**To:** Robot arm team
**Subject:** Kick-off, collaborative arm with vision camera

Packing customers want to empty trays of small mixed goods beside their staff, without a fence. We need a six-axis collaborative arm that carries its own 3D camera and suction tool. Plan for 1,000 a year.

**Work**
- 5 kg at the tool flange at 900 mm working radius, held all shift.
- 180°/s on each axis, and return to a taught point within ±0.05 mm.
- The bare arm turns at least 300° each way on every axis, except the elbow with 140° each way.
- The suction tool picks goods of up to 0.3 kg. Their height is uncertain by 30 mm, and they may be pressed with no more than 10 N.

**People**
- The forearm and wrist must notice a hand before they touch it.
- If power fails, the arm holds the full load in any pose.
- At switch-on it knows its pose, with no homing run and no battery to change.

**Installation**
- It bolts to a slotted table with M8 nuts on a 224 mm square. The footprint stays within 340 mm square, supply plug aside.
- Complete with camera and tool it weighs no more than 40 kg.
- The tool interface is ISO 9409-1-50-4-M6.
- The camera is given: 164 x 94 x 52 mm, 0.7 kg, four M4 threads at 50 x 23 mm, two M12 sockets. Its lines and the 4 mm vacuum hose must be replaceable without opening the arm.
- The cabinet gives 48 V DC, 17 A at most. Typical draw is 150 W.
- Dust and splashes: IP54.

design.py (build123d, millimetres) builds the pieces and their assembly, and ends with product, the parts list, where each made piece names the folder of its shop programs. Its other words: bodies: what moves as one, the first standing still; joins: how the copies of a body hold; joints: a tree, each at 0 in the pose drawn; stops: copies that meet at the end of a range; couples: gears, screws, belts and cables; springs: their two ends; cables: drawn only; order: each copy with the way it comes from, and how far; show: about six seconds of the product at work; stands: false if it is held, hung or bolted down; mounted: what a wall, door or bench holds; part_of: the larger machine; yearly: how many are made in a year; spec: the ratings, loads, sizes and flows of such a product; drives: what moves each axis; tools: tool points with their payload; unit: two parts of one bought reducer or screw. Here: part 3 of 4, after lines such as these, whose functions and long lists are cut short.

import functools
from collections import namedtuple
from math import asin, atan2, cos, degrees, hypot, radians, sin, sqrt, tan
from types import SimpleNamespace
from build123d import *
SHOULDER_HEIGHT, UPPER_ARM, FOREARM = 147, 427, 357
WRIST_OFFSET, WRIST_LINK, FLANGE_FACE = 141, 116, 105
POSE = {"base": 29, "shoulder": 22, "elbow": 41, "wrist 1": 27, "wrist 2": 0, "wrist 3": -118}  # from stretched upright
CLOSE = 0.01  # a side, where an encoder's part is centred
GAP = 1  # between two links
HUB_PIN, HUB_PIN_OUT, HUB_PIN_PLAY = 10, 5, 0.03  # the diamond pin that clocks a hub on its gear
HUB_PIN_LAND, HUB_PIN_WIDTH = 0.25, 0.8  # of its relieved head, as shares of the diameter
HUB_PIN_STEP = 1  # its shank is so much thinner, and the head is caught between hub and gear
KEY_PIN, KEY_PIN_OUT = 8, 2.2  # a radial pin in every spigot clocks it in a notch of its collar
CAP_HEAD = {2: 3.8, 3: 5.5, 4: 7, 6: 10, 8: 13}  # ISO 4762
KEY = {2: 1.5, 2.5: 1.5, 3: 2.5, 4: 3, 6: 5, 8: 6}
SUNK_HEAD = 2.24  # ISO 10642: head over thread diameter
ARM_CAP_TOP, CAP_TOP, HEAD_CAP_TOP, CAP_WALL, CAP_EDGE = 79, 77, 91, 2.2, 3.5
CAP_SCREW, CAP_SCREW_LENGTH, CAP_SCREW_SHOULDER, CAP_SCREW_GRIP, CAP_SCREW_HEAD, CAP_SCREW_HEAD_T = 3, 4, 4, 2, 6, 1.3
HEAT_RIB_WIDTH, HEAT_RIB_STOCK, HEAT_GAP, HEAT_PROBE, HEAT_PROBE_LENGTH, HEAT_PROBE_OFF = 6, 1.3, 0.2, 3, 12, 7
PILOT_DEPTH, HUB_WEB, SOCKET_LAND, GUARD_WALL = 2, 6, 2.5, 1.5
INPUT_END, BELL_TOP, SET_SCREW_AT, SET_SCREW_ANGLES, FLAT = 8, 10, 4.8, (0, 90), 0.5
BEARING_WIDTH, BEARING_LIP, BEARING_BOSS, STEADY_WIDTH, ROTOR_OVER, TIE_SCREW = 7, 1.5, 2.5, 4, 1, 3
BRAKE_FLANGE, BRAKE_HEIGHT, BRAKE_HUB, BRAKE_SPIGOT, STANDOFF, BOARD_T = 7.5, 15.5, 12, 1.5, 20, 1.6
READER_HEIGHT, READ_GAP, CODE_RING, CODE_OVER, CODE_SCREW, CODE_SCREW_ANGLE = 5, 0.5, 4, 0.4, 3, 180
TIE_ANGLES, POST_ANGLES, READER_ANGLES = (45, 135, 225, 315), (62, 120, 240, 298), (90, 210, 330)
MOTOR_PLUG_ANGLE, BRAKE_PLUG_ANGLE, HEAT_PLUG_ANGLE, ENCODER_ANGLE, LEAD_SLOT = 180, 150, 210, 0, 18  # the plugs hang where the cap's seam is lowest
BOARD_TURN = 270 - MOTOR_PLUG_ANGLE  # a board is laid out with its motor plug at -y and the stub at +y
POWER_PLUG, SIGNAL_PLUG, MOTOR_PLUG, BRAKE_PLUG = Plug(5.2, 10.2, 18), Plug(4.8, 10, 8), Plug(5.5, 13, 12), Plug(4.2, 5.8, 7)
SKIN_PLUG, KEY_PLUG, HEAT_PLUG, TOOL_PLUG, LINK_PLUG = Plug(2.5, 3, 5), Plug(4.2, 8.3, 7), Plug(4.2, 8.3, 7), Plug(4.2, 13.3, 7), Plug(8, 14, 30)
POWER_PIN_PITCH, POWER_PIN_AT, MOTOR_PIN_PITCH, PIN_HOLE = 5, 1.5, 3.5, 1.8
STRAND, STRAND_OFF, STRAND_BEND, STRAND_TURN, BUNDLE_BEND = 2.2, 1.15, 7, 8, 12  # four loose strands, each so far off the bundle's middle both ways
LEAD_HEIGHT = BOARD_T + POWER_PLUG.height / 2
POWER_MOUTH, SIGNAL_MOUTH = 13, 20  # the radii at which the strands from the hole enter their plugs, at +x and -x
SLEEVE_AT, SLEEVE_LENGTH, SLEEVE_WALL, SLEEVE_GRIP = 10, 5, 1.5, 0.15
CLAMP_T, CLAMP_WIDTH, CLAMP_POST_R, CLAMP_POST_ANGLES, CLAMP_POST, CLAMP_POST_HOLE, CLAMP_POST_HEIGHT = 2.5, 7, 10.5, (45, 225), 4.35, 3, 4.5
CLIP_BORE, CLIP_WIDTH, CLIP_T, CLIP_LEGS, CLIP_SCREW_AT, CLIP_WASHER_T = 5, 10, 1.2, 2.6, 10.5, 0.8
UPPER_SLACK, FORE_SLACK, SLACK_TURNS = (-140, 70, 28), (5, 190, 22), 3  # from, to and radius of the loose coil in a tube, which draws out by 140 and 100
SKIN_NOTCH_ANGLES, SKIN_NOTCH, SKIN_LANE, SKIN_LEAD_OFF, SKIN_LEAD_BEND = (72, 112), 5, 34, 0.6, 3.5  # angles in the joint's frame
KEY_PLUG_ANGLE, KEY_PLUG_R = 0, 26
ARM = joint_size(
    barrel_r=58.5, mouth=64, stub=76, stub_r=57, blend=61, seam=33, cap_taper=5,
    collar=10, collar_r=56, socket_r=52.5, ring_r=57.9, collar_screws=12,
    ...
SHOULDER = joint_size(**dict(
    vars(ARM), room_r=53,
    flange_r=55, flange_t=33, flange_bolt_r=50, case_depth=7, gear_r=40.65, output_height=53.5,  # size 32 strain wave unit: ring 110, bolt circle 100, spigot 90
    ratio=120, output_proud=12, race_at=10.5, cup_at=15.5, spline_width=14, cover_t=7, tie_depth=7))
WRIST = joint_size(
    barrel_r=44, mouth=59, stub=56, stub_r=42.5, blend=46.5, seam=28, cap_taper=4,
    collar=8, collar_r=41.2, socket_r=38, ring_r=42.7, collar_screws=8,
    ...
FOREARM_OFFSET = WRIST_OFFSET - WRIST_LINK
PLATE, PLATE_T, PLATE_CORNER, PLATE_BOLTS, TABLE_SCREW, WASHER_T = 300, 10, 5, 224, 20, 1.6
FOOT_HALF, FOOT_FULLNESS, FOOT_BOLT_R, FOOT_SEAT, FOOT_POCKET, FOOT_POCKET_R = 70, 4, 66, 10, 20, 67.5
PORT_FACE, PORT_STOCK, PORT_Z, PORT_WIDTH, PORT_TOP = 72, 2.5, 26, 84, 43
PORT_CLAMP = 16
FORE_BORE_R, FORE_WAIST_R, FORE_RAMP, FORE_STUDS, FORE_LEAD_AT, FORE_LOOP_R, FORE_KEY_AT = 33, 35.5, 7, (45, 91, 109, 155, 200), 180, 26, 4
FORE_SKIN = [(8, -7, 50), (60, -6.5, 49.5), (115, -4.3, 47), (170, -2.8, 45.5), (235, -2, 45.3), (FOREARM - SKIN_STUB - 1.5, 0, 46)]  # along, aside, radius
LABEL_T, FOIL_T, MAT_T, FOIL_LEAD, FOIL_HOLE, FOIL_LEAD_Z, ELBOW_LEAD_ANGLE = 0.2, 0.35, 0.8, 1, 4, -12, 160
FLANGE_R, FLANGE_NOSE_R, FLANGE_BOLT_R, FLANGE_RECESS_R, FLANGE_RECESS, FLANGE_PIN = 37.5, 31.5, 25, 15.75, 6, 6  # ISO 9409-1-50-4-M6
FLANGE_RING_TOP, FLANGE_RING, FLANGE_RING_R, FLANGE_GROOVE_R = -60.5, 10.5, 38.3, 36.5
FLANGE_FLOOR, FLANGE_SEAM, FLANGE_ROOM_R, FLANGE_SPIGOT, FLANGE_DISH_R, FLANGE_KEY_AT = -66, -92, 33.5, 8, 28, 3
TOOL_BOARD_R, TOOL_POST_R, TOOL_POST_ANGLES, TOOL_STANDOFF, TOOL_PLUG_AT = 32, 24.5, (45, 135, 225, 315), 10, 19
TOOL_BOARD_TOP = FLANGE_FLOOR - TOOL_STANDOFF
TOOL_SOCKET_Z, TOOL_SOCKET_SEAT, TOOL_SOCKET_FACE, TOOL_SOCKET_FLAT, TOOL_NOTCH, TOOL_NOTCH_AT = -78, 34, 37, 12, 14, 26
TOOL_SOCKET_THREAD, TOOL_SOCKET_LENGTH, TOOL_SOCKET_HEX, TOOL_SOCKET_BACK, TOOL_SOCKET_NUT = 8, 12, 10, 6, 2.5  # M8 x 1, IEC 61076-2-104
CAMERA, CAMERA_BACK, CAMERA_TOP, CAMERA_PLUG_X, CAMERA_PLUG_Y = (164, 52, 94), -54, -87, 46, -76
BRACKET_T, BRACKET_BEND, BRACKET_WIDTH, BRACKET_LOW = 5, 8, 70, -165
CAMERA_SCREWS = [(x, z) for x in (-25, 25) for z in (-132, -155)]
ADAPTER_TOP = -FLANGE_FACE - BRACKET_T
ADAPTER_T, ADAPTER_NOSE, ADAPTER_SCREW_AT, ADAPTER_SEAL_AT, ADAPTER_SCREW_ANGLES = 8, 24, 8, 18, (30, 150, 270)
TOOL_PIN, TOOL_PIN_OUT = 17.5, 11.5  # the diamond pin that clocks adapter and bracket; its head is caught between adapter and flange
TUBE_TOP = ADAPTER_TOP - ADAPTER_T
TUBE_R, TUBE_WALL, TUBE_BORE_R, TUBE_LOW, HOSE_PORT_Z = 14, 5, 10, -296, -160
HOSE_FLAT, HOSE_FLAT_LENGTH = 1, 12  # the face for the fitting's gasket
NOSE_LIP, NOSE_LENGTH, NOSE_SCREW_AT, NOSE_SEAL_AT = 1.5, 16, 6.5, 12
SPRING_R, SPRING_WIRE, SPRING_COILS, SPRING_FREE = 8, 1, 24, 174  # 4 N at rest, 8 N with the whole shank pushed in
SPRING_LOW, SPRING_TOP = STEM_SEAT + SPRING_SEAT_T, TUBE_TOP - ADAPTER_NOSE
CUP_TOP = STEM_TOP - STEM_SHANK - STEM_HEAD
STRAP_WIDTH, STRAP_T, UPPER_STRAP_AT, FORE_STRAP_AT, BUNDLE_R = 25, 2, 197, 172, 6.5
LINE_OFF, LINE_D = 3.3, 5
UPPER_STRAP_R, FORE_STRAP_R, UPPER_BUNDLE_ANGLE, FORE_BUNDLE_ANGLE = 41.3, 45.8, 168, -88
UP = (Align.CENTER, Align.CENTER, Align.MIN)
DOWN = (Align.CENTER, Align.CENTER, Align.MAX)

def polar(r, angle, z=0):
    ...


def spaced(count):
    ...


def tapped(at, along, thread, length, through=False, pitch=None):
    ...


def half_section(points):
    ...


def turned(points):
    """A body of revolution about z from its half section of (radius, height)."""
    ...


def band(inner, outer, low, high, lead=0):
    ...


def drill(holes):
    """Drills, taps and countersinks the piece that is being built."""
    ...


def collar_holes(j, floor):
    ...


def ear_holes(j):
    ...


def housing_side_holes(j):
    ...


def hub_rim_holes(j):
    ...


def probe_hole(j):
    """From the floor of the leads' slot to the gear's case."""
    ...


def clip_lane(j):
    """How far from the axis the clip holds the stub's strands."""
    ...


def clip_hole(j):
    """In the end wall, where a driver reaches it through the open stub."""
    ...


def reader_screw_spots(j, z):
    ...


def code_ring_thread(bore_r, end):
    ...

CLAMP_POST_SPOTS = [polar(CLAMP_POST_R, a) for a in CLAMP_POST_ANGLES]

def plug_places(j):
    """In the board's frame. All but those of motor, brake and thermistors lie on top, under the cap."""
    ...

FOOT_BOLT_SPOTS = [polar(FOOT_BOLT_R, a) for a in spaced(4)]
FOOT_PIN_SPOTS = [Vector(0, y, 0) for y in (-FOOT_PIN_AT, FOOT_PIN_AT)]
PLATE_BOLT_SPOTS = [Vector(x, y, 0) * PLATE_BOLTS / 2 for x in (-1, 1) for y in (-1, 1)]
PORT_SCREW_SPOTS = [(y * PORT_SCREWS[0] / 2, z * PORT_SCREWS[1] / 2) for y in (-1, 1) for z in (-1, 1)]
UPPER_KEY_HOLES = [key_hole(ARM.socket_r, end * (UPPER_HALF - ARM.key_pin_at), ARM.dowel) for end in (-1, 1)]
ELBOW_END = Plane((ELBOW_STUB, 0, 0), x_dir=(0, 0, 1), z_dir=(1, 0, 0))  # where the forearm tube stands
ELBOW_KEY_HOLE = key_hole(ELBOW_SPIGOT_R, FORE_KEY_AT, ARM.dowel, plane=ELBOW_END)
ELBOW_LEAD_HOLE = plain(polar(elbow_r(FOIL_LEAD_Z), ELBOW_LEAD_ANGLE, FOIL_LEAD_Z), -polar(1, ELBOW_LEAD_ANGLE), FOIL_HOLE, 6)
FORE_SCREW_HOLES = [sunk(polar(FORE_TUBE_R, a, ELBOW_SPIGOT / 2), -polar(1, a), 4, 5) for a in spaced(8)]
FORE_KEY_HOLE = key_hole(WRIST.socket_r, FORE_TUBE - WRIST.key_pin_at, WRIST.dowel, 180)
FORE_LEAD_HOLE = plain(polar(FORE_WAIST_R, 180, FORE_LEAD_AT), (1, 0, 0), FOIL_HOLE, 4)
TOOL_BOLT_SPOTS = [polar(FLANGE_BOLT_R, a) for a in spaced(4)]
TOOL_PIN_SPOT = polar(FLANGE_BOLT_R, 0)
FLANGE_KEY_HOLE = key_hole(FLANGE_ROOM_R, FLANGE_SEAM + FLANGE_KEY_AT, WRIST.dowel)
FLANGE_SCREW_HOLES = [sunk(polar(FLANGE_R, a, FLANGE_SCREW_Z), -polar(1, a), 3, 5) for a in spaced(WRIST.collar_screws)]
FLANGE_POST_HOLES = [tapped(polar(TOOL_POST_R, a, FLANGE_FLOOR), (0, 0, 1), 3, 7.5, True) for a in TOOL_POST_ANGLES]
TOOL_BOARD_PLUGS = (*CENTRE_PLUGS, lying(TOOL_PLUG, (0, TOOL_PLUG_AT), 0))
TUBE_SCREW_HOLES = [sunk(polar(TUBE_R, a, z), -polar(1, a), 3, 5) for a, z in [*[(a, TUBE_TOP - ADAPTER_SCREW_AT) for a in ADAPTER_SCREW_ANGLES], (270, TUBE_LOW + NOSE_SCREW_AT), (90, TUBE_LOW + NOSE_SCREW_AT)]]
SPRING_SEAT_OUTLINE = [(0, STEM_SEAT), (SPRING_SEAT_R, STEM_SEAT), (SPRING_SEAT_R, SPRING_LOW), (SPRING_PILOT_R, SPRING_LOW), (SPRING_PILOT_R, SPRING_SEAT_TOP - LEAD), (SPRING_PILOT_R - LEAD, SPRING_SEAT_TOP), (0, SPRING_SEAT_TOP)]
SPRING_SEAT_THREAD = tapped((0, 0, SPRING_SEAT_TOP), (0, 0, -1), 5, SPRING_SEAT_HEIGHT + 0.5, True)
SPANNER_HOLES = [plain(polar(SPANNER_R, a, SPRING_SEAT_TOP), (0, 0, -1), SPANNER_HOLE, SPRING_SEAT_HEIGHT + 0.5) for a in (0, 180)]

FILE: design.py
def make_spring_seat():
    """Screwed against the stem's shoulder with a pin spanner; it is also the stem's outer stop."""
    with BuildPart() as part:
        revolve(half_section(SPRING_SEAT_OUTLINE), Axis.Z)
        drill([SPRING_SEAT_THREAD, *SPANNER_HOLES])
    return part.part


def make_stem_spring():
    return turned(band(SPRING_R - SPRING_WIRE, SPRING_R, 0, SPRING_TOP - SPRING_LOW))


def make_cup_fitting():
    with BuildPart() as part:
        with BuildSketch():
            RegularPolygon(4, 6, major_radius=False)
        extrude(amount=-3)
        Cylinder(2.5, 4.5, align=UP)
        Cylinder(2.25, 7, align=DOWN)
        Hole(1.1)
    return part.part


def make_suction_cup():
    return turned([(2.25, -3), (4.5, -3), (4.5, -6), (6.9, -9), (4.4, -12), (7.5, -16), (6.9, -16), (3.4, -12), (5.8, -9), (3.6, -7), (2.25, -7)])


def make_hose_elbow():
    with BuildPart() as part:
        with BuildSketch():
            RegularPolygon(4, 6, major_radius=False)
        extrude(amount=4)
        Cylinder(2.5, 3.5, align=DOWN)
        Cylinder(3.9, 15, align=UP)
        with Locations(Plane.YZ.shift_origin((0, 0, 10))):
            Cylinder(4.8, 18, align=UP)
            Cylinder(2, 18, align=UP, mode=Mode.SUBTRACT)
        with Locations((0, 0, 11)):
            Cylinder(1.2, 15, align=DOWN, mode=Mode.SUBTRACT)
    return part.part


def make_tool_socket():
    """It goes through the wall from inside, with its lead and plug on; the seal lies in its collar's face, at z = 0."""
    with BuildPart() as part:
        with BuildSketch():
            RegularPolygon(TOOL_SOCKET_HEX / 2, 6, major_radius=False)
        extrude(amount=-TOOL_SOCKET_BACK / 2)
        Cylinder(TOOL_SOCKET_THREAD / 2 - 0.25, TOOL_SOCKET_BACK, align=DOWN)
        Cylinder(TOOL_SOCKET_THREAD / 2, TOOL_SOCKET_LENGTH, align=UP)
        with Locations((0, 0, TOOL_SOCKET_LENGTH)):
            Hole(3, 5)
    return part.part


def make_tool_socket_nut():
    with BuildPart() as part:
        with BuildSketch():
            RegularPolygon(TOOL_SOCKET_HEX / 2, 6, major_radius=False)
            Circle(TOOL_SOCKET_THREAD / 2, mode=Mode.SUBTRACT)
        extrude(amount=TOOL_SOCKET_NUT)
    return part.part


CAMERA_THREADS = [tapped((x, CAMERA_BACK, z), (0, -1, 0), 4, 7, True) for x, z in CAMERA_SCREWS]
CAMERA_FRONT = Plane((0, CAMERA_BACK - CAMERA[1], CAMERA_TOP - CAMERA[2] / 2), x_dir=(1, 0, 0), z_dir=(0, -1, 0))
CAMERA_BEZEL, CAMERA_SOCKET, CAMERA_LEAD_Z, CAMERA_PLUG_REACH = 9, 6, 20, 24


def camera_panel():
    wide, high = CAMERA[0] / 2 - CAMERA_BEZEL, CAMERA[2] / 2 - CAMERA_BEZEL
    with BuildSketch(CAMERA_FRONT) as panel:
        with BuildLine():
            Polyline((-wide, high - 3), (-wide, -high), (wide, -high), (wide, high - 3))
            ThreePointArc((wide, high - 3), (0, high + 2), (-wide, high - 3))
        make_face()
        fillet(panel.vertices(), 3)
    return panel.sketch


def make_camera():
    with BuildPart() as part:
        with BuildSketch(CAMERA_FRONT):
            RectangleRounded(CAMERA[0], CAMERA[2], 9)
        extrude(amount=-CAMERA[1])
        fillet(part.faces().filter_by(Axis.Y).edges(), 4)
        extrude(camera_panel(), amount=2, dir=(0, 1, 0), mode=Mode.SUBTRACT)
        with BuildSketch(CAMERA_FRONT):  # the step round the bezel, and the screws in its corners
            RectangleRounded(CAMERA[0] - 10, CAMERA[2] - 10, 4)
            RectangleRounded(CAMERA[0] - 13, CAMERA[2] - 13, 2.5, mode=Mode.SUBTRACT)
            with GridLocations(CAMERA[0] - 15, CAMERA[2] - 15, 2, 2):
                Circle(2.7)
                Circle(1.9, mode=Mode.SUBTRACT)
                RegularPolygon(0.9, 6)
        extrude(amount=-1, mode=Mode.SUBTRACT)
        with Locations([(x, CAMERA_PLUG_Y, CAMERA_TOP) for x in (-CAMERA_PLUG_X, CAMERA_PLUG_X)]):  # M12 sockets
            Cylinder(6, 2 * CAMERA_SOCKET, align=UP)
        with BuildSketch(Plane((0, CAMERA_BACK - CAMERA[1] / 2, CAMERA_TOP - CAMERA[2]))):  # windows of lens and projector
            with Locations((-36, 0)):
                Circle(14)
            with Locations((34, 0)):
                RectangleRounded(44, 28, 5)
        extrude(amount=2, mode=Mode.SUBTRACT)
        drill(CAMERA_THREADS)
    return part.part


def make_camera_face():
    with BuildPart() as part:
        extrude(camera_panel(), amount=2, dir=(0, 1, 0))
    return part.part


def make_camera_plug_nut():
    with BuildPart() as part:
        revolve(half_section([(0, CAMERA_SOCKET), (6, CAMERA_SOCKET), (6, 0), (7, 0), (7.5, 1), (7.5, 8), (6.5, 9), (0, 9)]), Axis.Z)
        with PolarLocations(7.6, 18):  # knurl
            Box(0.8, 0.8, 9, rotation=(0, 0, 45), align=UP, mode=Mode.SUBTRACT)
    return part.part


def make_camera_plug():
    with BuildPart() as part:
        revolve(half_section([(0, 9), (7.8, 9), (7.8, 25), (6, 28), (0, 28)]), Axis.Z)
        with Locations(Plane.YZ.shift_origin((0, 0, CAMERA_LEAD_Z))):
            Cone(6.5, 4.5, CAMERA_PLUG_REACH, align=UP)
    return part.part


def strap(r):
    """Hook-and-loop tape round a link and the bundle of lines that lies on its +x side."""
    with BuildPart() as part:
        for grow, mode in ((STRAP_T, Mode.ADD), (0, Mode.SUBTRACT)):
            lean = (r - BUNDLE_R) / (r + BUNDLE_R)
            touch = [(x + (size + grow) * lean, (size + grow) * sqrt(1 - lean ** 2)) for x, size in ((0, r), (r + BUNDLE_R, BUNDLE_R))]
            (ax, ay), (bx, by) = touch
            with BuildSketch():
                with BuildLine():
                    ThreePointArc((ax, ay), (-r - grow, 0), (ax, -ay))
                    Line((ax, -ay), (bx, -by))
                    ThreePointArc((bx, -by), (r + 2 * BUNDLE_R + grow, 0), (bx, by))
                    Line((bx, by), (ax, ay))
                make_face()
            extrude(amount=STRAP_WIDTH / 2, both=True, mode=mode)
    return part.part

def make_cable_tie():
    """Drawn tight round the three outside lines, with its head and its clipped tail."""
    r = LINE_OFF + LINE_D / 2 - 0.3
    with BuildPart() as part:
        revolve(half_section(band(r, r + 1.1, -1.8, 1.8)), Axis.Z)
        with Locations((r + 2.6, 0, 0)):
            Box(4.4, 6, 6)
            Box(7, 1.1, 3.6, align=(Align.MIN, Align.CENTER, Align.CENTER))
    return part.part


def make_line_coupler():
    r = LINE_D / 2
    return turned([(r, -20), (5, -20), (5, -18), (4, -18), (4, -16), (6, -15), (6, 2), (4.5, 5), (3.5, 20), (r, 20)])


# ================================================================ standard parts
def screw(outline, key, top):
    with BuildPart() as part:
        revolve(half_section(outline), Axis.Z)
        with BuildSketch(Plane.XY.offset(top)):
            RegularPolygon(key / 2, 6, major_radius=False)
        extrude(amount=-0.6 * key, mode=Mode.SUBTRACT)
    return part.part


def shank(d, length):
    return [(0, -length), (0.4 * d, -length), (d / 2, 0.1 * d - length)]


def cap_screw(d, length):
    head = CAP_HEAD[d] / 2
    return screw([*shank(d, length), (d / 2, 0), (head, 0), (head, 0.9 * d), (head - 0.1 * d, d), (0, d)], KEY[d], d)


def sunk_screw(d, length):
    head = SUNK_HEAD * d / 2
    return screw([*shank(d, length), (d / 2, d / 2 - head), (head, 0), (0, 0)], {2.5: 1.5, 3: 2, 4: 2.5}[d], 0)


def button_screw(length):
    return screw([*shank(8, length), (4, 0), (7, 0), (7, 0.7), (6.3, 1.8), (4.8, 3.3), (3, 4.4), (0, 4.4)], 5, 4.4)


def shoulder_screw():
    neck, head, top = CAP_SCREW_SHOULDER / 2, CAP_SCREW_HEAD / 2, CAP_SCREW_GRIP + CAP_SCREW_HEAD_T
    return screw([*shank(CAP_SCREW, CAP_SCREW_LENGTH), (CAP_SCREW / 2, 0), (neck, 0), (neck, CAP_SCREW_GRIP), (head, CAP_SCREW_GRIP), (head, top - 0.3), (head - 0.3, top), (0, top)], 2, top)


def set_screw(d, length):
    return screw([*shank(d, length), (d / 2, 0), (0, 0)], d / 2, 0)


def dowel(d, length):
    return turned([(0, 0), (0.4 * d, 0), (d / 2, 0.1 * d), (d / 2, length - 0.1 * d), (0.4 * d, length), (0, length)])


def diamond_pin(d, length=HUB_PIN, head=HUB_PIN_OUT):
    """Its round shank is pressed into the hub or adapter with the two lands along the bolt circle (y), so it only clocks and the pilot alone centres."""
    r, land, width = (d - HUB_PIN_PLAY) / 2, HUB_PIN_LAND * d / 2, HUB_PIN_WIDTH * d / 2
    edge, shank, shoulder, tip = sqrt(r * r - land * land), (d - HUB_PIN_STEP) / 2, length - head, 0.1 * d
    with BuildPart() as part:
        revolve(half_section([(0, 0), (shank - tip, 0), (shank, tip), (shank, shoulder), (d / 2, shoulder), (d / 2, length - tip), (d / 2 - tip, length), (0, length)]), Axis.Z)
        with BuildSketch(Plane.XY.offset(length)):
            Circle(d)
            with BuildLine():
                Polyline((-land, edge), (-width, 0), (-land, -edge))
                mirror(about=Plane.YZ)
                for side in (1, -1):
                    ThreePointArc((-land, side * edge), (0, side * r), (land, side * edge))
            make_face(mode=Mode.SUBTRACT)
        extrude(amount=-head, mode=Mode.SUBTRACT)
    return part.part


def o_ring(bore, cord):
    with BuildPart() as part:
        Torus((bore + cord) / 2, cord / 2)
    return part.part


def grommet(hole, length):
    """Lines a hole from its mouth at z = 0 inward, and is 3% larger than the hole."""
    r, wall = hole / 2, hole / 25
    return turned([(r - wall, -length), (1.03 * r, -length), (1.03 * r, 0), (r + 1, 0), (r + 1, wall), (r - wall, wall)])


def standoff(length):
    with BuildPart() as part:
        with BuildSketch():
            RegularPolygon(2.75, 6, major_radius=False, rotation=30)
        extrude(amount=length)
        Cylinder(1.5, 6, align=DOWN)
        with Locations((0, 0, length)):
            Hole(1.5, 7)
    return part.part


# ================================================================ where the links stand
def facing(origin, z_dir, x_dir):
    return Plane(origin, x_dir=x_dir, z_dir=z_dir).location


def next_joint(frame, j):
    """Where the joint stands whose output plugs into this housing's stub."""
    return frame * facing((j.span, 0, 0), (1, 0, 0), (0, 0, 1))


def point(frame, p=(0, 0, 0)):
    return [round(c, 4) for c in (frame * Pos(*p)).position]


def way(frame, v=(0, 0, 1)):
    return [round(c, 6) for c in ((frame * Pos(*v)).position - frame.position).normalized()]


def mouth(hole, back=0):
    """The place of a screw whose head lies in this hole's mouth."""
    return Plane(hole.at - hole.along * back, z_dir=-hole.along).location


TABLE = Pos(0, 0, TABLE_SCREW - WASHER_T - PLATE_T)  # its top; the screws reach into the shouldered nuts in its slots
FOOT = TABLE * Pos(0, 0, PLATE_T)
PORT = FOOT * facing((-PORT_FACE, 0, PORT_Z), (-1, 0, 0), (0, -1, 0))
AXIS_1 = FOOT * Pos(0, 0, SHOULDER_HEIGHT) * Rot(0, 0, POSE["base"])
UPPER = AXIS_1 * Rot(POSE["shoulder"], 0, 0)
AXIS_2 = UPPER * facing((ARM.span, 0, 0), (1, 0, 0), (0, 0, 1))
AXIS_3 = UPPER * facing((ARM.span, 0, UPPER_ARM), (1, 0, 0), (0, 0, -1))
FORE = UPPER * Pos(0, 0, UPPER_ARM) * Rot(POSE["elbow"], 0, 0)
ELBOW = FORE * facing((FOREARM_OFFSET, 0, 0), (1, 0, 0), (0, 0, 1))
FORE_FOOT = ELBOW * ELBOW_END.location
AXIS_4 = FORE * facing((FOREARM_OFFSET, 0, FOREARM), (-1, 0, 0), (0, 0, -1))
HAND = FORE * Pos(WRIST_OFFSET, 0, FOREARM) * Rot(POSE["wrist 1"], 0, 0)
AXIS_5 = HAND * facing((0, 0, 0), (0, 0, -1), (-1, 0, 0))
AXIS_6 = HAND * Rot(0, 0, POSE["wrist 2"]) * facing((0, 0, WRIST_LINK), (0, 1, 0), (0, 0, -1))
TOOL = AXIS_6 * Rot(0, 0, POSE["wrist 3"])
UPPER_STRAP = UPPER * Pos(ARM.span, 0, UPPER_STRAP_AT) * Rot(0, 0, UPPER_BUNDLE_ANGLE)
FORE_STRAP = FORE * Pos(FOREARM_OFFSET + FORE_SKIN[3][1], 0, FORE_STRAP_AT) * Rot(0, 0, FORE_BUNDLE_ANGLE)
HOSE_PORT = TOOL * facing(polar(TUBE_R - HOSE_FLAT, 90, HOSE_PORT_Z), (0, 1, 0), (-1, 0, -1))
TOOL_BOARD = TOOL * Pos(0, 0, TOOL_BOARD_TOP) * Rot(180, 0, 0)  # its plugs face the open end of the flange body
TOOL_SOCKET = TOOL * facing((0, TOOL_SOCKET_SEAT, TOOL_SOCKET_Z), (0, 1, 0), (1, 0, 0))
TABLE_TIE = TABLE * facing((-198, -132, 7), (0.2, 1, 0), (1, -0.2, 0))
LOOP_TIE = TABLE * facing((268, -395, 436), (1, -0.5, -0.35), (-0.35, 0, -1))
COUPLER = TOOL * facing((-87, 32, -213), (-0.25, 0, 1), (1, 0, 0.25))
CAMERA_PLUGS = [TOOL * Pos(x, CAMERA_PLUG_Y, CAMERA_TOP + CAMERA_SOCKET) * Rot(0, 0, 90) for x in (-CAMERA_PLUG_X, CAMERA_PLUG_X)]

# A drive's housing belongs to one link (holder) and its output to the neighbour (driven).
Drive = namedtuple("Drive", "name kind size frame output holder driven")
DRIVES = [
    Drive("base", "Arm", ARM, AXIS_1, FOOT * Pos(0, 0, SHOULDER_HEIGHT), "turret", "foot"),
    Drive("shoulder", "Arm", SHOULDER, AXIS_2, next_joint(AXIS_1, ARM), "upper arm", "turret"),
    Drive("elbow", "Arm", ARM, AXIS_3, ELBOW * Pos(0, 0, ARM.span - FOREARM_OFFSET), "upper arm", "forearm"),
    Drive("wrist 1", "Wrist", WRIST, AXIS_4, next_joint(AXIS_5, WRIST), "forearm", "wrist"),
    Drive("wrist 2", "Wrist", WRIST, AXIS_5, next_joint(AXIS_6, WRIST), "wrist", "head"),
    Drive("wrist 3", "Wrist", WRIST, AXIS_6, TOOL, "head", "tool")]
LINKS = ["foot", "turret", "upper arm", "forearm", "wrist", "head", "tool"]
SHOULDER_OWN = ("housing", "hub", "guard tube", "gear case", "gear output", "wave generator", "crossed rollers", "lip seal", "gear screw", "stator", "rotor")  # it shares the rest with base and elbow

# ================================================================ copies, joins and the order of assembly
PLACES, BODIES, JOINS, ORDER = {}, {link: [] for link in LINKS}, [], []
BELOW = (0, 0, -1)


def put(piece, body, where, travel, come_from=(0, 0, 1), join=None, to=None):
    """Places the next copy of a piece, joins it to the last copy of another, and gives its step."""
    PLACES.setdefault(piece, []).append(where)
    BODIES.setdefault(body, []).append(last(piece))
    if join:
        JOINS.append([last(piece), last(to), join])
    return {"put": [last(piece)], "from": way(where, come_from), "travel": travel}


def last(piece):
    return f"{piece}-{len(PLACES[piece])}" if piece in PLACES else piece


def piece_of(d, piece):
    return f"Shoulder {piece}" if d.size is SHOULDER and piece in SHOULDER_OWN else f"{d.kind} {piece}"


def copy_of(d, piece):
    users = [other.name for other in DRIVES if piece_of(other, piece) == piece_of(d, piece)]
    return f"{piece_of(d, piece)}-{users.index(d.name) + 1}"


def together(*steps):
    return {**steps[0], "put": [copy for step in steps for copy in step["put"]]}


def laid_on(step, how):
    return {"put": step["put"], "in_place": how}


def aside(name, steps, frame, come_from, travel):
    return [{"group": name, "steps": steps}, {"put": ["@" + name], "from": way(frame, come_from), "travel": travel}]


def board_frame(d):
    return d.frame * Pos(0, 0, d.size.board_z) * Rot(0, 0, -BOARD_TURN)


def key_pin(body, frame, hole, owner):
    return put("Arm key pin" if hole.d > WRIST.dowel else "Wrist key pin", body, frame * mouth(hole, KEY_PIN_OUT - KEY_PIN), 10, join="press", to=owner)


def code_ring_screw(body, frame, bore_r, end):
    hole = code_ring_thread(bore_r, end)
    return put("Code ring screw", body, frame * Plane(polar(bore_r - CLOSE + CODE_SCREW, CODE_SCREW_ANGLE, hole.at.Z), z_dir=-hole.along).location, 10)


def clamp_posts(body, board, owner):
    return [put("Clamp post", body, board * Pos(p) * Pos(0, 0, BOARD_T), 5, join="solder", to=owner) for p in CLAMP_POST_SPOTS]


def clamp_strands(body, board):
    """The lead has been drawn through the straight guard tube on a cord as the link went on; now it is plugged in and clamped."""
    seat = board * Pos(0, 0, BOARD_T + CLAMP_POST_HEIGHT)
    return [laid_on(together(*[put("Strand sleeve", body, board * Pos(x, 0, LEAD_HEIGHT), 0) for x in (-SLEEVE_AT, SLEEVE_AT)]), "threaded"),
            put("Strand clamp", body, seat, 15),
            together(*[put("Clamp screw", body, seat * Pos(p) * Pos(0, 0, CLAMP_T), 15) for p in CLAMP_POST_SPOTS])]


def clip_strands(d):
    """On the bench, before the board goes on, the stub's lead is laid up beside the motor and clipped through the open stub."""
    hole = clip_hole(d.size)
    seat = d.frame * facing(hole.at, -hole.along, Vector(0, 0, 1).cross(hole.along))
    return [put(piece, d.holder, seat * Pos(0, 0, z), 15) for piece, z in (("Harness clip", 0), ("Clip washer", CLIP_LEGS), ("Clip screw", CLIP_LEGS + CLIP_WASHER_T))]


def link_connector_frame(d):
    return d.frame * facing((d.size.stub + LINK_PLUG.length, 0, 0), (-1, 0, 0), (0, -1, 0))


def link_connector(d):
    """The link's lead is drawn out of the tube by its slack and mated with the joint's short tail, before the joint goes on."""
    return put("Link connector", d.holder, link_connector_frame(d), 10, BELOW)


def fitted_board(d):
    """A servo board with its sockets; of those for electrodes and key, each wrist has the ones that it uses."""
    at, plugs, board, flat, upright = board_frame(d), plug_places(d.size), d.kind + " servo board", (-1, 0, 0), (0, 0, 1)
    sockets = [*[("Harness plug", where, flat) for where in plugs.power], *[("Signal plug", where, flat) for where in plugs.signal], ("Motor plug", plugs.motor, upright),
               ("Brake plug", plugs.brake, upright), ("Thermistor plug", plugs.heat, upright)]
    if d.size is WRIST:
        sockets += [("Skin plug", where, flat) for where in plugs.skin[0 if d.holder == "forearm" else 2:]] + [("Key plug", plugs.key, upright)] * (d.holder == "head")
    return [put(board, d.holder, at, 20), *[put(piece, d.holder, at * where, 20, way_in, "solder", board) for piece, where, way_in in sockets], *clamp_posts(d.holder, at, board)]


def build_joint(d):
    """One joint, from its gear to its board: the drive is built and run in on the bench, then goes into the housing."""
    j, at, out, fixed, spinning = d.size, d.frame, d.output, d.holder, d.name + " motor"
    its = lambda piece: piece_of(d, piece)
    bearing, steady, probe = at * Pos(0, 0, j.bearing_z), at * Pos(0, 0, j.steady_z), probe_hole(j).at
    drive = [
        together(put(its("gear case"), fixed, at, 60), put(its("gear output"), d.driven, out, 60), put(its("wave generator"), spinning, at, 60),
                 put(its("crossed rollers"), fixed, at, 60), put(its("lip seal"), fixed, at, 60)),
        *aside(d.name + " rotor", [
            put(its("rotor shaft"), spinning, at, 60),
            together(put(its("guard bearing outer ring"), spinning, steady, 45, BELOW, "press", its("rotor shaft")), put(its("guard bearing inner ring"), d.driven, steady, 45)),
            put(its("rotor"), spinning, at, 60, join="glue", to=its("rotor shaft")),
            together(put(its("bearing inner ring"), spinning, bearing, 30, join="press", to=its("rotor shaft")), put(its("bearing outer ring"), fixed, bearing, 30))], at, (0, 0, 1), 12),
        *[put("Set screw", spinning, at * Plane(polar(j.input_r - FLAT + 5, a, j.rear + SET_SCREW_AT), z_dir=polar(1, a)).location, 30) for a in SET_SCREW_ANGLES],
        put(its("wave washer"), fixed, bearing * Pos(0, 0, BEARING_WIDTH), 30),
        *aside(d.name + " stator", [
            put(its("motor carrier"), fixed, at, 50),
            put(its("stator"), fixed, at, 40, BELOW, "glue", its("motor carrier")),
            put("Gear thermistor", fixed, at * Pos(probe.X, probe.Y, j.rear), 15, BELOW, "glue", its("motor carrier"))], at, (0, 0, 1), 70),
        together(put(its("brake"), fixed, at, 25), put(its("brake disc"), spinning, at, 25)),
        together(*[put(its("tie screw"), fixed, at * Pos(polar(j.tie_r, a, j.brake_z + BRAKE_FLANGE)), 80) for a in TIE_ANGLES]),
        put(its("motor code ring"), spinning, at, 10),
        code_ring_screw(spinning, at, j.code_r, j.shaft_top),
        put(its("reader seat"), fixed, at, 15),
        put(its("encoder reader"), fixed, at, 15),
        together(*[put("Reader screw", fixed, at * Pos(p), 20) for p in reader_screw_spots(j, j.reader_z + BOARD_T)]),
        together(*[put("Standoff", fixed, at * Rot(0, 0, a) * Pos(j.tie_r, 0, j.brake_z + BRAKE_FLANGE), 25) for a in POST_ANGLES])]
    hub_piece, hub_seat = ("Flange body", FLANGE_FLOOR) if d.driven == "tool" else (its("hub"), j.output_z - HUB_WEB)
    output = [put(hub_piece, d.driven, out, 20), put(its("guard tube"), d.driven, out, 15, join="glue", to=hub_piece),
              put(its("dowel"), d.driven, out * Pos(j.output_bolt_r, 0, HUB_PIN_OUT - HUB_PIN + j.output_z), 12, join="press", to=hub_piece),
              put(its("harness grommet"), d.driven, out * Pos(0, 0, hub_seat) * Rot(180, 0, 0), 15, join="press", to=hub_piece)]
    if d.driven != "tool":
        output.append(key_pin(d.driven, out, hub_rim_holes(j)[-1], hub_piece))
    return [
        put(its("housing"), fixed, at, 50),
        *aside(d.name + " drive", drive, at, BELOW, 130),
        together(*[put(its("gear screw"), fixed, at * Pos(polar(j.flange_bolt_r, a, j.seat - j.flange_t)) * Rot(180, 0, 0), 35) for a in spaced(j.screws)]),
        laid_on(put(its("gap filler"), fixed, at, 0, join="glue", to=its("motor carrier")), "poured"),
        *aside(d.name + " output", output, at, BELOW, 130),
        together(*[put(its("hub screw"), d.driven, out * Pos(polar(j.output_bolt_r, a, hub_seat)) * Rot(180, 0, 0), 60) for a in spaced(j.screws)]),
        put(its("output code ring"), d.driven, at, 25),
        code_ring_screw(d.driven, at, j.neck_r, j.guard_top),
        *clip_strands(d),
        *aside(d.name + " board", fitted_board(d), at, (0, 0, 1), 40),
        together(*[put("Board screw", fixed, at * Pos(polar(j.tie_r, a, j.board_z + BOARD_T)), 25) for a in POST_ANGLES])]


def close_joint(d):
    """When the arm has been tried and its zeros are set: gasket and cap."""
    cap_piece = "Head cap" if d.holder == "head" else d.kind + " cap"
    steps = [put(d.kind + " cap gasket", d.holder, d.frame, 80, join="glue", to=copy_of(d, "housing"))]
    lid = [put(cap_piece, d.holder, d.frame, 80)]
    if d.size is WRIST:
        lid.append(put(cap_piece + " electrode", d.holder, d.frame, 90, BELOW, "glue", cap_piece))
        if d.holder == "head":
            lid.append(put("Hand key", d.holder, d.frame * Pos(0, 0, HEAD_CAP_TOP), 10, join="glue", to=cap_piece))
        lid = aside(d.name + " cap", lid, d.frame, (0, 0, 1), 80)
    return steps + lid + [put("Cap screw", d.holder, d.frame * mouth(h), 10) for h in ear_holes(d.size)]


def close_collar(j, frame, body, ring, owner):
    """The radial screws of the collar that faces the joint at frame, and the elastic ring that hides them."""
    floor = frame * Pos(0, 0, j.hub_face)
    steps = [put("Arm collar screw" if j is ARM else "Wrist collar screw", body, floor * mouth(h), 14) for h in collar_holes(j, Plane.XY)]
    return steps + [laid_on(put(ring, body, floor, 0, join="press", to=owner), "opened")]  # stretched over the collar, not pressed on


def jacket(skin, body, frame, owner):
    steps = [put(f"{skin} skin {hand}", body, frame, 70, (0, side, 0), "snap", owner) for hand, side in (("left", 1), ("right", -1))]
    JOINS.append([last(f"{skin} skin right"), last(f"{skin} skin left"), "snap"])
    return steps


def stuck_on(piece, body, where, owner):
    return put(piece, body, where, 10, (1, 0, 0), "glue", owner)


def wrapped(piece, body, frame, lead_hole, owner):
    """An electrode's lead goes in with its plug and grommet while the link is open, and the electrode is wound on."""
    return [put("Electrode grommet", body, frame * mouth(lead_hole), 8, join="press", to=owner), laid_on(put(piece, body, frame, 0, join="glue", to=owner), "wound")]


def zero_tabs(d, housing_copy, neighbour, angle, output_angle):
    """Two marks that face each other across a joint when its angle is zero."""
    j, piece = d.size, "Wrist zero tab" if d.size is WRIST else "Zero tab"
    r, top = (FLANGE_R, FLANGE_RING_TOP - FLANGE_RING) if d.driven == "tool" else (j.stub_r + 0.2 * (d.driven == "foot"), j.hub_face)
    return [stuck_on(piece, d.driven, d.output * Rot(0, 0, output_angle) * Pos(r - j.barrel_r, 0, top - TAB_HEIGHT), neighbour),
            stuck_on(piece, d.holder, d.frame * Rot(0, 0, angle) * Pos(0, 0, -j.mouth), housing_copy)]


def trim_ring(end, owner):
    return laid_on(put("Trim ring", "upper arm", end * Pos(0, 0, ARM.hub_face + ARM.collar + GAP), 0, join="press", to=owner), "opened")


UPPER_TUBE = UPPER * Pos(ARM.span, 0, UPPER_ARM / 2)
UPPER_ENDS = [next_joint(AXIS_2, ARM), next_joint(AXIS_3, ARM)]
TAB, TAB_HEIGHT, TAB_T = 16, 7, 0.6
ORDER += [
    put("Mounting plate", "foot", TABLE, 20),
    *[put("Foot pin", "foot", FOOT * Pos(p) * Pos(0, 0, -9), 20, join="press", to="Mounting plate") for p in FOOT_PIN_SPOTS],
    put("Foot", "foot", FOOT, 20),
    together(*[put("Washer", "foot", FOOT * Pos(p) * Pos(0, 0, FOOT_SEAT), 100) for p in FOOT_BOLT_SPOTS]),
    together(*[put("Foot screw", "foot", FOOT * Pos(p) * Pos(0, 0, FOOT_SEAT + WASHER_T), 100) for p in FOOT_BOLT_SPOTS]),
    together(*[put("Washer", "foot", FOOT * Pos(p), 10) for p in PLATE_BOLT_SPOTS]),
    together(*[put("Table screw", "foot", FOOT * Pos(p) * Pos(0, 0, WASHER_T), 30) for p in PLATE_BOLT_SPOTS]),
    # The hood is plugged in after the socket's screws, and the two levers hold it
    together(put("Base socket", "foot", PORT, 20), put("Base plug", "foot", PORT * Pos(0, 0, 26), 20)),
    together(*[put("Socket screw", "foot", PORT * Pos(y, z, 4), 120) for y, z in PORT_SCREW_SPOTS]),
    *aside("joint 1", build_joint(DRIVES[0]), AXIS_1, (0, 0, 1), 30),
    *close_collar(ARM, DRIVES[0].output, "foot", "Arm ring", "Foot"),
    *clamp_strands("turret", board_frame(DRIVES[0])),
    *aside("joint 2", build_joint(DRIVES[1]), AXIS_2, (0, 0, 1), 30),
    *close_collar(ARM, DRIVES[1].output, "turret", "Arm ring", "Arm housing-1"),
    *clamp_strands("upper arm", board_frame(DRIVES[1])),
    *aside("upper arm tube", [
        put("Upper arm tube", "upper arm", UPPER_TUBE, 20),
        *[key_pin("upper arm", UPPER_TUBE, h, "Upper arm tube") for h in UPPER_KEY_HOLES]], UPPER, (0, 0, 1), 30),
    *close_collar(ARM, UPPER_ENDS[0], "upper arm", "Screw band", "Shoulder housing-1"),
    trim_ring(UPPER_ENDS[0], "Shoulder housing-1"),
    *aside("joint 3", [*build_joint(DRIVES[2]), link_connector(DRIVES[2])], UPPER, (0, 0, 1), 30),
    *close_collar(ARM, UPPER_ENDS[1], "upper arm", "Screw band", "Arm housing-2"),
    trim_ring(UPPER_ENDS[1], "Arm housing-2"),
    *aside("forearm", [
        put("Elbow", "forearm", ELBOW, 20),
        key_pin("forearm", ELBOW, ELBOW_KEY_HOLE, "Elbow"),
        put("Forearm tube", "forearm", FORE_FOOT, 30),
        key_pin("forearm", FORE_FOOT, FORE_KEY_HOLE, "Forearm tube"),
        *[put("Arm collar screw", "forearm", FORE_FOOT * mouth(h), 14) for h in FORE_SCREW_HOLES],
        *wrapped("Elbow electrode", "forearm", ELBOW, ELBOW_LEAD_HOLE, "Elbow"),
        *wrapped("Forearm electrode", "forearm", FORE_FOOT, FORE_LEAD_HOLE, "Forearm tube")], ELBOW, BELOW, 30),
    *close_collar(ARM, DRIVES[2].output, "forearm", "Arm ring", "Elbow"),
    *clamp_strands("upper arm", board_frame(DRIVES[2])),
    *aside("joint 4", [*build_joint(DRIVES[3]), link_connector(DRIVES[3])], FORE, (0, 0, 1), 30),
    *close_collar(WRIST, next_joint(AXIS_4, WRIST), "forearm", "Wrist ring", "Wrist housing"),
    *aside("joint 5", build_joint(DRIVES[4]), AXIS_4, BELOW, 30),
    *close_collar(WRIST, DRIVES[3].output, "wrist", "Wrist ring", "Wrist housing"),
    *clamp_strands("forearm", board_frame(DRIVES[3])),
    *aside("joint 6", build_joint(DRIVES[5]), AXIS_5, BELOW, 30),
    *close_collar(WRIST, DRIVES[4].output, "head", "Wrist ring", "Wrist housing"),
    *clamp_strands("wrist", board_frame(DRIVES[4])),
    put("Flange seal", "head", AXIS_6 * Pos(0, 0, -WRIST.mouth), 40, BELOW, "press", "Wrist housing"),
    laid_on(put("Flange ring", "tool", TOOL * Pos(0, 0, FLANGE_RING_TOP - FLANGE_RING), 0, join="press", to="Flange body"), "opened"),
    put("Tool socket", "tool", TOOL_SOCKET, 15, BELOW),
    put("Tool socket nut", "tool", TOOL_SOCKET * Pos(0, 0, TOOL_SOCKET_FACE - TOOL_SOCKET_SEAT), 12),
    together(*[put("Tool standoff", "tool", TOOL * mouth(h), 40) for h in FLANGE_POST_HOLES]),
    *aside("tool board", [
        put("Tool board", "tool", TOOL_BOARD, 10),
        *[put(piece, "tool", TOOL_BOARD * where, 10, (-1, 0, 0), "solder", "Tool board") for piece, where in zip(("Harness plug", "Signal plug", "Tool plug"), TOOL_BOARD_PLUGS)],
        *clamp_posts("tool", TOOL_BOARD, "Tool board")], TOOL, BELOW, 30),
    together(*[put("Tool board screw", "tool", TOOL * mouth(h, TOOL_STANDOFF + BOARD_T), 25) for h in FLANGE_POST_HOLES]),
    *clamp_strands("tool", TOOL_BOARD),
    *clamp_strands("head", board_frame(DRIVES[5])),
    *aside("tool flange", [put("Tool flange", "tool", TOOL, 15), key_pin("tool", TOOL, FLANGE_KEY_HOLE, "Tool flange")], TOOL, BELOW, 15),
    *[put("Wrist collar screw", "tool", TOOL * mouth(h), 12) for h in FLANGE_SCREW_HOLES],
    *[step for k, d in enumerate(DRIVES[3:], 1) for step in wrapped("Wrist electrode", d.holder, d.frame, housing_side_holes(WRIST)[-1], f"Wrist housing-{k}")],
    *zero_tabs(DRIVES[0], "Arm housing-1", "Foot", -90, -90),
    *zero_tabs(DRIVES[1], "Shoulder housing-1", "Arm housing-1", 90, 90),
    *zero_tabs(DRIVES[2], "Arm housing-2", "Elbow", 90, 270),
    *zero_tabs(DRIVES[3], "Wrist housing-1", "Wrist housing-2", 90, 90),
    *zero_tabs(DRIVES[4], "Wrist housing-2", "Wrist housing-3", 180, 90),
    *zero_tabs(DRIVES[5], "Wrist housing-3", "Flange body", 180, 180),
    *[step for d in DRIVES for step in close_joint(d)],
    *jacket("Forearm", "forearm", ELBOW, "Forearm tube"),
    *jacket("Wrist", "forearm", AXIS_4, "Wrist housing-1"),
    *jacket("Wrist", "wrist", AXIS_5, "Wrist housing-2"),
    *jacket("Head", "head", AXIS_6, "Wrist housing-3"),
    stuck_on("Rating plate", "turret", AXIS_1 * Rot(0, 0, 180), "Arm housing-1"),
    *aside("suction tool", [
        put("Tool adapter", "tool", TOOL, 20),
        put("Tool pin", "tool", TOOL * Pos(TOOL_PIN_SPOT) * Pos(0, 0, ADAPTER_TOP + TOOL_PIN_OUT - TOOL_PIN), 20, join="press", to="Tool adapter"),
        laid_on(put("Tube O-ring", "tool", TOOL * Pos(0, 0, TUBE_TOP - ADAPTER_SEAL_AT), 0), "opened"),
        put("Tool tube", "tool", TOOL, 30, BELOW),
        put("Stem spring", "tool", TOOL * Pos(0, 0, SPRING_LOW), 160, BELOW),
        *aside("nose", [
            put("Nose plug", "tool", TOOL, 20),
            put("Stem bush", "tool", TOOL * Pos(0, 0, TUBE_LOW), 20, join="press", to="Nose plug"),  # its close, oiled fit also keeps the vacuum
            laid_on(put("Tube O-ring", "tool", TOOL * Pos(0, 0, TUBE_LOW + NOSE_SEAL_AT), 0), "opened"),
            put("Suction stem", "plunger", TOOL, 30, BELOW),
            put("Spring seat", "plunger", TOOL, 12),
            together(put("Cup fitting", "plunger", TOOL * Pos(0, 0, CUP_TOP), 10, BELOW), put("Suction cup", "plunger", TOOL * Pos(0, 0, CUP_TOP), 10))], TOOL, BELOW, 30),
        *[put("Tube screw", "tool", TOOL * mouth(h), 30) for h in TUBE_SCREW_HOLES],
        put("Camera bracket", "tool", TOOL, 70)], TOOL, BELOW, 20),
    together(*[put("Tool screw", "tool", TOOL * Pos(p) * Pos(0, 0, TUBE_TOP) * Rot(180, 0, 0), 280) for p in TOOL_BOLT_SPOTS]),
    put("Hose elbow", "tool", HOSE_PORT, 10),
    together(put("Camera", "tool", TOOL, 20, (0, -1, 0)), put("Camera face", "tool", TOOL, 20)),
    together(*[put("Camera screw", "tool", TOOL * mouth(h, BRACKET_T), 15) for h in CAMERA_THREADS]),
    *[together(put("Camera plug nut", "tool", where, 12), put("Camera plug", "tool", where, 12)) for where in CAMERA_PLUGS],
    # The straps close on their own hooks and loops, and are not knotted
    laid_on(put("Upper arm strap", "upper arm", UPPER_STRAP, 0, join="tie", to="Upper arm tube"), "wound"),
    laid_on(put("Forearm strap", "forearm", FORE_STRAP, 0, join="tie", to="Forearm skin left"), "wound"),
    laid_on(put("Cable tie", "foot", TABLE_TIE, 0), "tied"),
    laid_on(put("Cable tie", "forearm", LOOP_TIE, 0), "tied"),
    put("Line coupler", "tool", COUPLER, 10, BELOW)]


# ================================================================ leads and hoses
def run(body, frame, *stations):
    return [[body, point(frame, p), way(frame, v)] for p, v in stations]


def backward(stations):
    return [[body, p, [-c for c in v]] for body, p, v in stations[::-1]]


def corner(at, before, after, radius):
    """Stations of a quarter bend that rounds the corner between two directions."""
    at, before, after = Vector(at), Vector(before), Vector(after)
    return [(at + (before * (sin(radians(a)) - 1) + after * (1 - cos(radians(a)))) * radius, before * cos(radians(a)) + after * sin(radians(a))) for a in (0, 45, 90)]


def cable(d, finish, stations):
    return {"d": d, "finish": finish, "through": stations}


# A strand's place in the harness is (u, v): u = 1 for the two power cores, -1 for the bus pair and the stop pair.
LAY, STRAND_COLOURS = [(1, 1), (1, -1), (-1, 1), (-1, -1)], ("red", "black", "green", "yellow")


def bundle_corner(at, before, after, radius, u, v):
    before, after = Vector(before), Vector(after)
    return corner(Vector(at) + (after.cross(before) * u + (after - before) * v) * STRAND_OFF, before, after, radius - v * STRAND_OFF)


def through_board(u, v):
    """Up through a board, where the pairs part to either side."""
    return corner((u * STRAND_OFF, v * STRAND_OFF, LEAD_HEIGHT), (0, 0, 1), (u, 0, 0), STRAND_BEND)


def to_centre_plugs(body, board):
    return [run(body, board, *through_board(u, v), ((POWER_MOUTH if u > 0 else -SIGNAL_MOUTH, v * STRAND_OFF, LEAD_HEIGHT), (u, 0, 0))) for u, v in LAY]


def through_centre(d):
    """From the guard tube, where the strands wind about each other as the joint turns, under the clamp to the plugs beside the board's middle."""
    return to_centre_plugs(d.holder, board_frame(d))


def through_stub(d):
    """In by the stub, up through the clip beside the motor, and through the board's notch to the other two plugs."""
    j, lane, clip = d.size, clip_lane(d.size), clip_hole(d.size).at.Z - d.size.board_z
    return [run(d.holder, board_frame(d), *bundle_corner((0, lane, -j.board_z), (0, -1, 0), (0, 0, 1), BUNDLE_BEND, u, v),
                *[((u * STRAND_OFF, lane + v * STRAND_OFF, clip + end * CLIP_WIDTH / 2), (0, 0, 1)) for end in (-1, 1)])
            + run(d.holder, board_frame(d) * Pos(0, j.side_way), *through_board(u, v),
                  *corner((u * (STRAND_BEND + STRAND_TURN + (1 + v) * STRAND_OFF), v * STRAND_OFF, LEAD_HEIGHT), (u, 0, 0), (0, -1, 0), STRAND_TURN + v * STRAND_OFF)[1:]) for u, v in LAY]


def at_link_connector(d, z):
    return [run(d.holder, link_connector_frame(d), ((u * STRAND_OFF, v * STRAND_OFF, z), (0, 0, 1))) for u, v in LAY]


def slack(body, tube, low, high, radius):
    """A loose coil along a tube, which swells from the axis and comes back to it."""
    middle = lambda share: polar(radius * sin(radians(180 * share)) ** 2, 360 * SLACK_TURNS * share, low + (high - low) * share)
    frames = []
    for share in (k / (8 * SLACK_TURNS) for k in range(8 * SLACK_TURNS + 1)):
        along = (middle(share + 0.001) - middle(share - 0.001)).normalized()
        frames.append(tube * facing(middle(share), along, along.cross(polar(1, 360 * SLACK_TURNS * share))))
    return [[run(body, frame, ((u * STRAND_OFF, v * STRAND_OFF, 0), (0, 0, 1)))[0] for frame in frames] for u, v in LAY]


def away_from(strands):
    return [backward(strands[LAY.index((u, -v))]) for u, v in LAY]

def harness(strands, *stretches):
    """Joins the stretches by straight runs, over which the strands wind from the one lay to the next."""
    for stretch in stretches:
        starts, ends = [Vector(*s[-1][1]) for s in strands], [Vector(*s[0][1]) for s in stretch]
        a, b = (starts[0] + starts[3]) / 2, (ends[0] + ends[3]) / 2
        line = Plane(a, x_dir=starts[0] - a, z_dir=b - a)
        far = line.to_local_coords(ends[0])
        frames = [line.location * Pos(0, 0, share * far.Z) * Rot(0, 0, share * degrees(atan2(far.Y, far.X))) for share in (1 / 3, 2 / 3)]
        strands = [s + [run(body, frame, (line.to_local_coords(p), (0, 0, 1)))[0] for body, frame in zip((s[-1][0], on[0][0]), frames)] + on for s, p, on in zip(strands, starts, stretch)]
    return [cable(STRAND, colour + " plastic", s) for colour, s in zip(STRAND_COLOURS, strands)]


def drive_leads(d):
    j, up, bend = d.size, (0, 0, 1), 3.5 * d.size.wire
    phases = [cable(j.wire, colour + " plastic", run(d.holder, d.frame * Rot(0, 0, MOTOR_PLUG_ANGLE) * Pos(0, k * MOTOR_PIN_PITCH, 0),
                                                     *corner((j.stator_r - j.rim - 0.3 + bend, 0, j.lead_z), (1, 0, 0), up, bend), ((j.plug_r, 0, j.board_z - MOTOR_PLUG.length), up)))
              for k, colour in ((-1, "red"), (0, "white"), (1, "black"))]
    coil, probe, beside = j.brake_z + BRAKE_FLANGE + 2, probe_hole(j).at, (MOTOR_PIN_PITCH + HEAT_PROBE_OFF) / 2
    brake_lead = run(d.holder, d.frame * Rot(0, 0, BRAKE_PLUG_ANGLE), ((j.brake_r, 0, coil), (1, 0, 0)), *corner((j.plug_r, 0, coil), (1, 0, 0), up, 6.5), ((j.plug_r, 0, j.board_z - BRAKE_PLUG.length), up))
    riser = sqrt((j.stator_r - j.rim - 0.3) ** 2 - beside ** 2) + 4
    winding = run(d.holder, d.frame * Rot(0, 0, MOTOR_PLUG_ANGLE), *corner((riser, beside, j.lead_z), (1, 0, 0), up, 4), ((riser, beside, coil - 2), up))
    gear = run(d.holder, d.frame, *[((probe.X, probe.Y, z), up) for z in (j.rear + HEAT_PROBE_LENGTH, coil - 2)])
    thermistors = [start + run(d.holder, d.frame * Rot(0, 0, HEAT_PLUG_ANGLE), ((j.plug_r, 1.25 * side, j.board_z - HEAT_PLUG.length), up)) for start, side in ((winding, -1), (gear, 1))]
    return phases + [cable(1.8, "yellow plastic", brake_lead), *[cable(1, "blue plastic", lead) for lead in thermistors]]


def to_skin_plug(d, notch, side, way_in=(0, 0, 1)):
    at = (SKIN_LANE, side * SKIN_LEAD_OFF, WRIST.board_z + BOARD_T + SKIN_PLUG.height / 2)
    return run(d.holder, d.frame * Rot(0, 0, SKIN_NOTCH_ANGLES[notch]), *corner(at, way_in, (0, side, 0), SKIN_LEAD_BEND))


def wrist_skin_leads(d):
    """The barrel's lead comes up through a notch in the board; the cap's lies half a turn under the crown, so that the cap can be lifted."""
    frame, bend = d.frame * Rot(0, 0, SKIN_NOTCH_ANGLES[1]), SKIN_LEAD_BEND
    z = (HEAD_CAP_TOP if d.holder == "head" else CAP_TOP) - CAP_WALL - FOIL_T - bend
    barrel = run(d.holder, frame, ((WRIST.barrel_r, 0, FOIL_LEAD_Z), (-1, 0, 0)), *corner((SKIN_LANE, 0, FOIL_LEAD_Z), (-1, 0, 0), (0, 0, 1), bend))
    crown = run(d.holder, frame, *corner((-30, 0, z), BELOW, (0, 1, 0), bend), *[(polar(30, a, z), polar(1, a - 90)) for a in (135, 90, 45)], *corner((SKIN_LANE, -SKIN_LEAD_OFF, z), (0, -1, 0), BELOW, bend))
    return [cable(FOIL_LEAD, "grey plastic", stations) for stations in (barrel + to_skin_plug(d, 1, 1), crown + to_skin_plug(d, 1, -1, BELOW))]


def forearm_skin_lead(start, side):
    """One loose turn in the forearm's end gives slack to feed it in by the stub, and straight up to the board of wrist 1."""
    foot, r, low = (Rot(0, 0, SKIN_NOTCH_ANGLES[0]) * Pos(SKIN_LANE, side * SKIN_LEAD_OFF, -side)).position, FORE_LOOP_R + side, FORE_LEAD_AT + 3
    loop = run("forearm", FORE_FOOT, *[(polar(r, 270 + a, low + a / 12), polar(r, a, 5)) for a in range(0, 316, 45)])
    return cable(FOIL_LEAD, "grey plastic", start + loop + run("forearm", AXIS_4, (foot + (25, 0, 0), (-1, 0, 0)), *corner(foot, (-1, 0, 0), (0, 0, 1), 5)) + to_skin_plug(DRIVES[3], 0, side))


def key_lead():
    """It lies a whole turn under the crown, so that the cap can be laid beside the joint while its plug is worked."""
    z, bend = HEAD_CAP_TOP - 12, 7
    return cable(1.8, "grey plastic", run(
        "head", AXIS_6 * Rot(0, 0, KEY_PLUG_ANGLE), ((0, 0, HEAD_CAP_TOP), BELOW), *corner((0, 0, z), BELOW, (1, 0, 0), bend), *corner((bend + 10, 0, z), (1, 0, 0), (0, 1, 0), 10)[1:],
        *[(polar(KEY_PLUG_R, a, z), polar(1, a + 90)) for a in range(90, 316, 45)],
        *corner((KEY_PLUG_R, 0, z), (0, 1, 0), BELOW, bend), ((KEY_PLUG_R, 0, WRIST.board_z + BOARD_T + KEY_PLUG.length), BELOW)))


def tool_lead():
    """Through the board's notch and in a loop over the clamp; its plug reaches well out of the flange body."""
    return cable(3, "grey plastic", run("tool", TOOL_SOCKET, ((0, 0, -TOOL_SOCKET_BACK), BELOW)) + run(
        "tool", TOOL_BOARD, ((-1, -19, 6), (-0.3, 1, 0.9)), ((-10, -8, 12.5), (-0.9, 1, 0.1)), ((-16, 5, 11), (0, 1, -0.2)), ((-11, 15, 7), (1, 0.9, -0.65)),
        ((0, TOOL_PLUG_AT, BOARD_T + TOOL_PLUG.height / 2), (1, 0, 0))))


def in_tie(body, tie, k):
    return run(body, tie, (polar(LINE_OFF, 120 * k), (0, 0, 1)))


def outside_line(k):
    """One of the three lines from the table up the arm to the strap on the forearm; k spreads them in the bundle."""
    s = polar(LINE_OFF, 120 * k)
    side = Vector(5.5, 0, 0) * (k - 1)
    return (run("foot", TABLE, (Vector(-212, -200, 3) + side, (0.2, 1, 0))) + in_tie("foot", TABLE_TIE, k + 1)
            + run("foot", TABLE, (Vector(-172, 30, 14) + side, (0.4, 1, 0.35)), (Vector(-110, 95, 42 + 5.5 * k), (1, 0.45, 0.3)), (Vector(-10, 122, 85 + 5.5 * k), (1, 0, 0.8)))
            + run("upper arm", UPPER_STRAP, (s + (52, -52, -150), (0.05, 0.3, 1)), (s + (60, -22, -85), (-0.1, 0.4, 1)),
                  *[(s + (UPPER_STRAP_R + BUNDLE_R, 0, z), (0, 0, 1)) for z in (-14, 14)], (s + (56, 22, 100), (0, 0.5, 1)))
            + run("forearm", FORE, (Vector(68, -76, 0) + side, (-0.2, -0.1, 1)), (Vector(48, -68, 85) + side, (-0.35, 0.2, 1)))
            + run("forearm", FORE_STRAP, *[(s + (FORE_STRAP_R + BUNDLE_R, 0, z), (0, 0, 1)) for z in (-14, 12)]))


def to_camera(plug):
    return run("tool", plug, *corner((CAMERA_PLUG_REACH + 18, 0, CAMERA_LEAD_Z), (0, 0, 1), (-1, 0, 0), 18))


# Supply: 48 V DC from the cabinet, 3 A typical, limited there to 17 A. The cabinet's brake chopper lies on the arm's side of its
#   contactor and takes what the motors give back; each board clips spikes with a suppressor diode.
# Harness: base socket > board 1 > ... > board 6 > tool board, in by one pair of plugs and out by the other. It is four loose, finely
#   stranded FEP strands with no jacket, which wind about each other in a joint: two 1.5 mm2 cores on 20 A plugs all the way,
#   the RS-485 pair and the stop pair (0.25 mm2). Each board takes its own share through a fuse: 15 A, wrist 5 A, tool 1 A.
#   Each lead is gripped at both ends: by the clamp on a board's middle, or by the clip on a motor's carrier. The two long leads part at a link connector.
# Stop: on its button the cabinet ramps the arm to rest under power (category 1), then opens two 48 V lines, each fused there with 2 A, which no motor
#   can feed; the supply's contactor opens 0.5 s later. Line A is the only supply of the brake coils and gate drivers (0.9 A in all); line B opens
#   the buffer that passes the bridge's and the brake's signals. Either alone, without firmware, switches the coils off at once against a 64 V clamp
#   (current gone in 4 ms, brake shut in 20 ms), and takes the torque off only after that: B through an RC delay of 55 to 130 ms, A when the
#   gate drivers' reservoir is empty, after 0.1 s or more. Meanwhile the motors hold the arm. A failing mains opens the lines too, while the 48 V still stands.
# Reset: while a board's controller doesn't drive its pins, pull-downs keep the bridge off, the brake shut and the bus free.
# Earth: the base socket's earth contact bonds its metal housing, which is screwed to a bare face of the foot.
# Rails on each servo board, both from step-down converters: 12 V 0.05 A for the gate drivers, 3.3 V 0.15 A for logic and encoders.
# Heat: a board's goes by its earthed copper, four brass standoffs and the brake's flange into the motor's carrier, and with the motor's through
#   gap filler and ribs into the housing's wall (0.2 K/W), past the gear. A thermistor in each winding and one against each gear's case
#   have twin leads to the thermistor plug: the drive slows from 100 C and 65 C, and stops at 120 C and 75 C, or at 85 C in its controller.
# Motors: three leads from each stator to the motor plug of its board's bridge (13 A, shoulder 15 A, wrist 4.4 A); the boards limit
#   the peaks to 19 A, 23 A and 8 A, which is the drives' peak torque.
# Brakes: a twin lead to the brake plug, pulsed to 24 V for 0.2 s to lift, then to 12 V (1.5 W) to stay open. Encoders: the reader's stacking plug.
# Skin: eight guarded electrodes, each with a coaxial lead to an input of its own on a wrist board's capacitance converter.
# Hand key and status light: a four-core lead to the key plug of board 6.
# Tool: 24 V 0.8 A, two inputs, two outputs and an RS-485 port of its own, from the tool board; the joints' bus stays inside.
# Camera: 24 V 1.5 A and Ethernet from the vision computer, and the cup's vacuum hose, all strapped on outside.
FROM_PORT = [run("foot", FOOT, ((PORT_CLAMP - PORT_FACE, u * STRAND_OFF, PORT_Z + v * STRAND_OFF), (1, 0, 0)), *bundle_corner((0, 0, PORT_Z), (1, 0, 0), (0, 0, 1), 30, u, v)) for u, v in LAY]
ROUND_ELBOW = [run("forearm", ELBOW, *bundle_corner((0, 0, 0), BELOW, (1, 0, 0), 30, u, v)) for u, v in LAY]
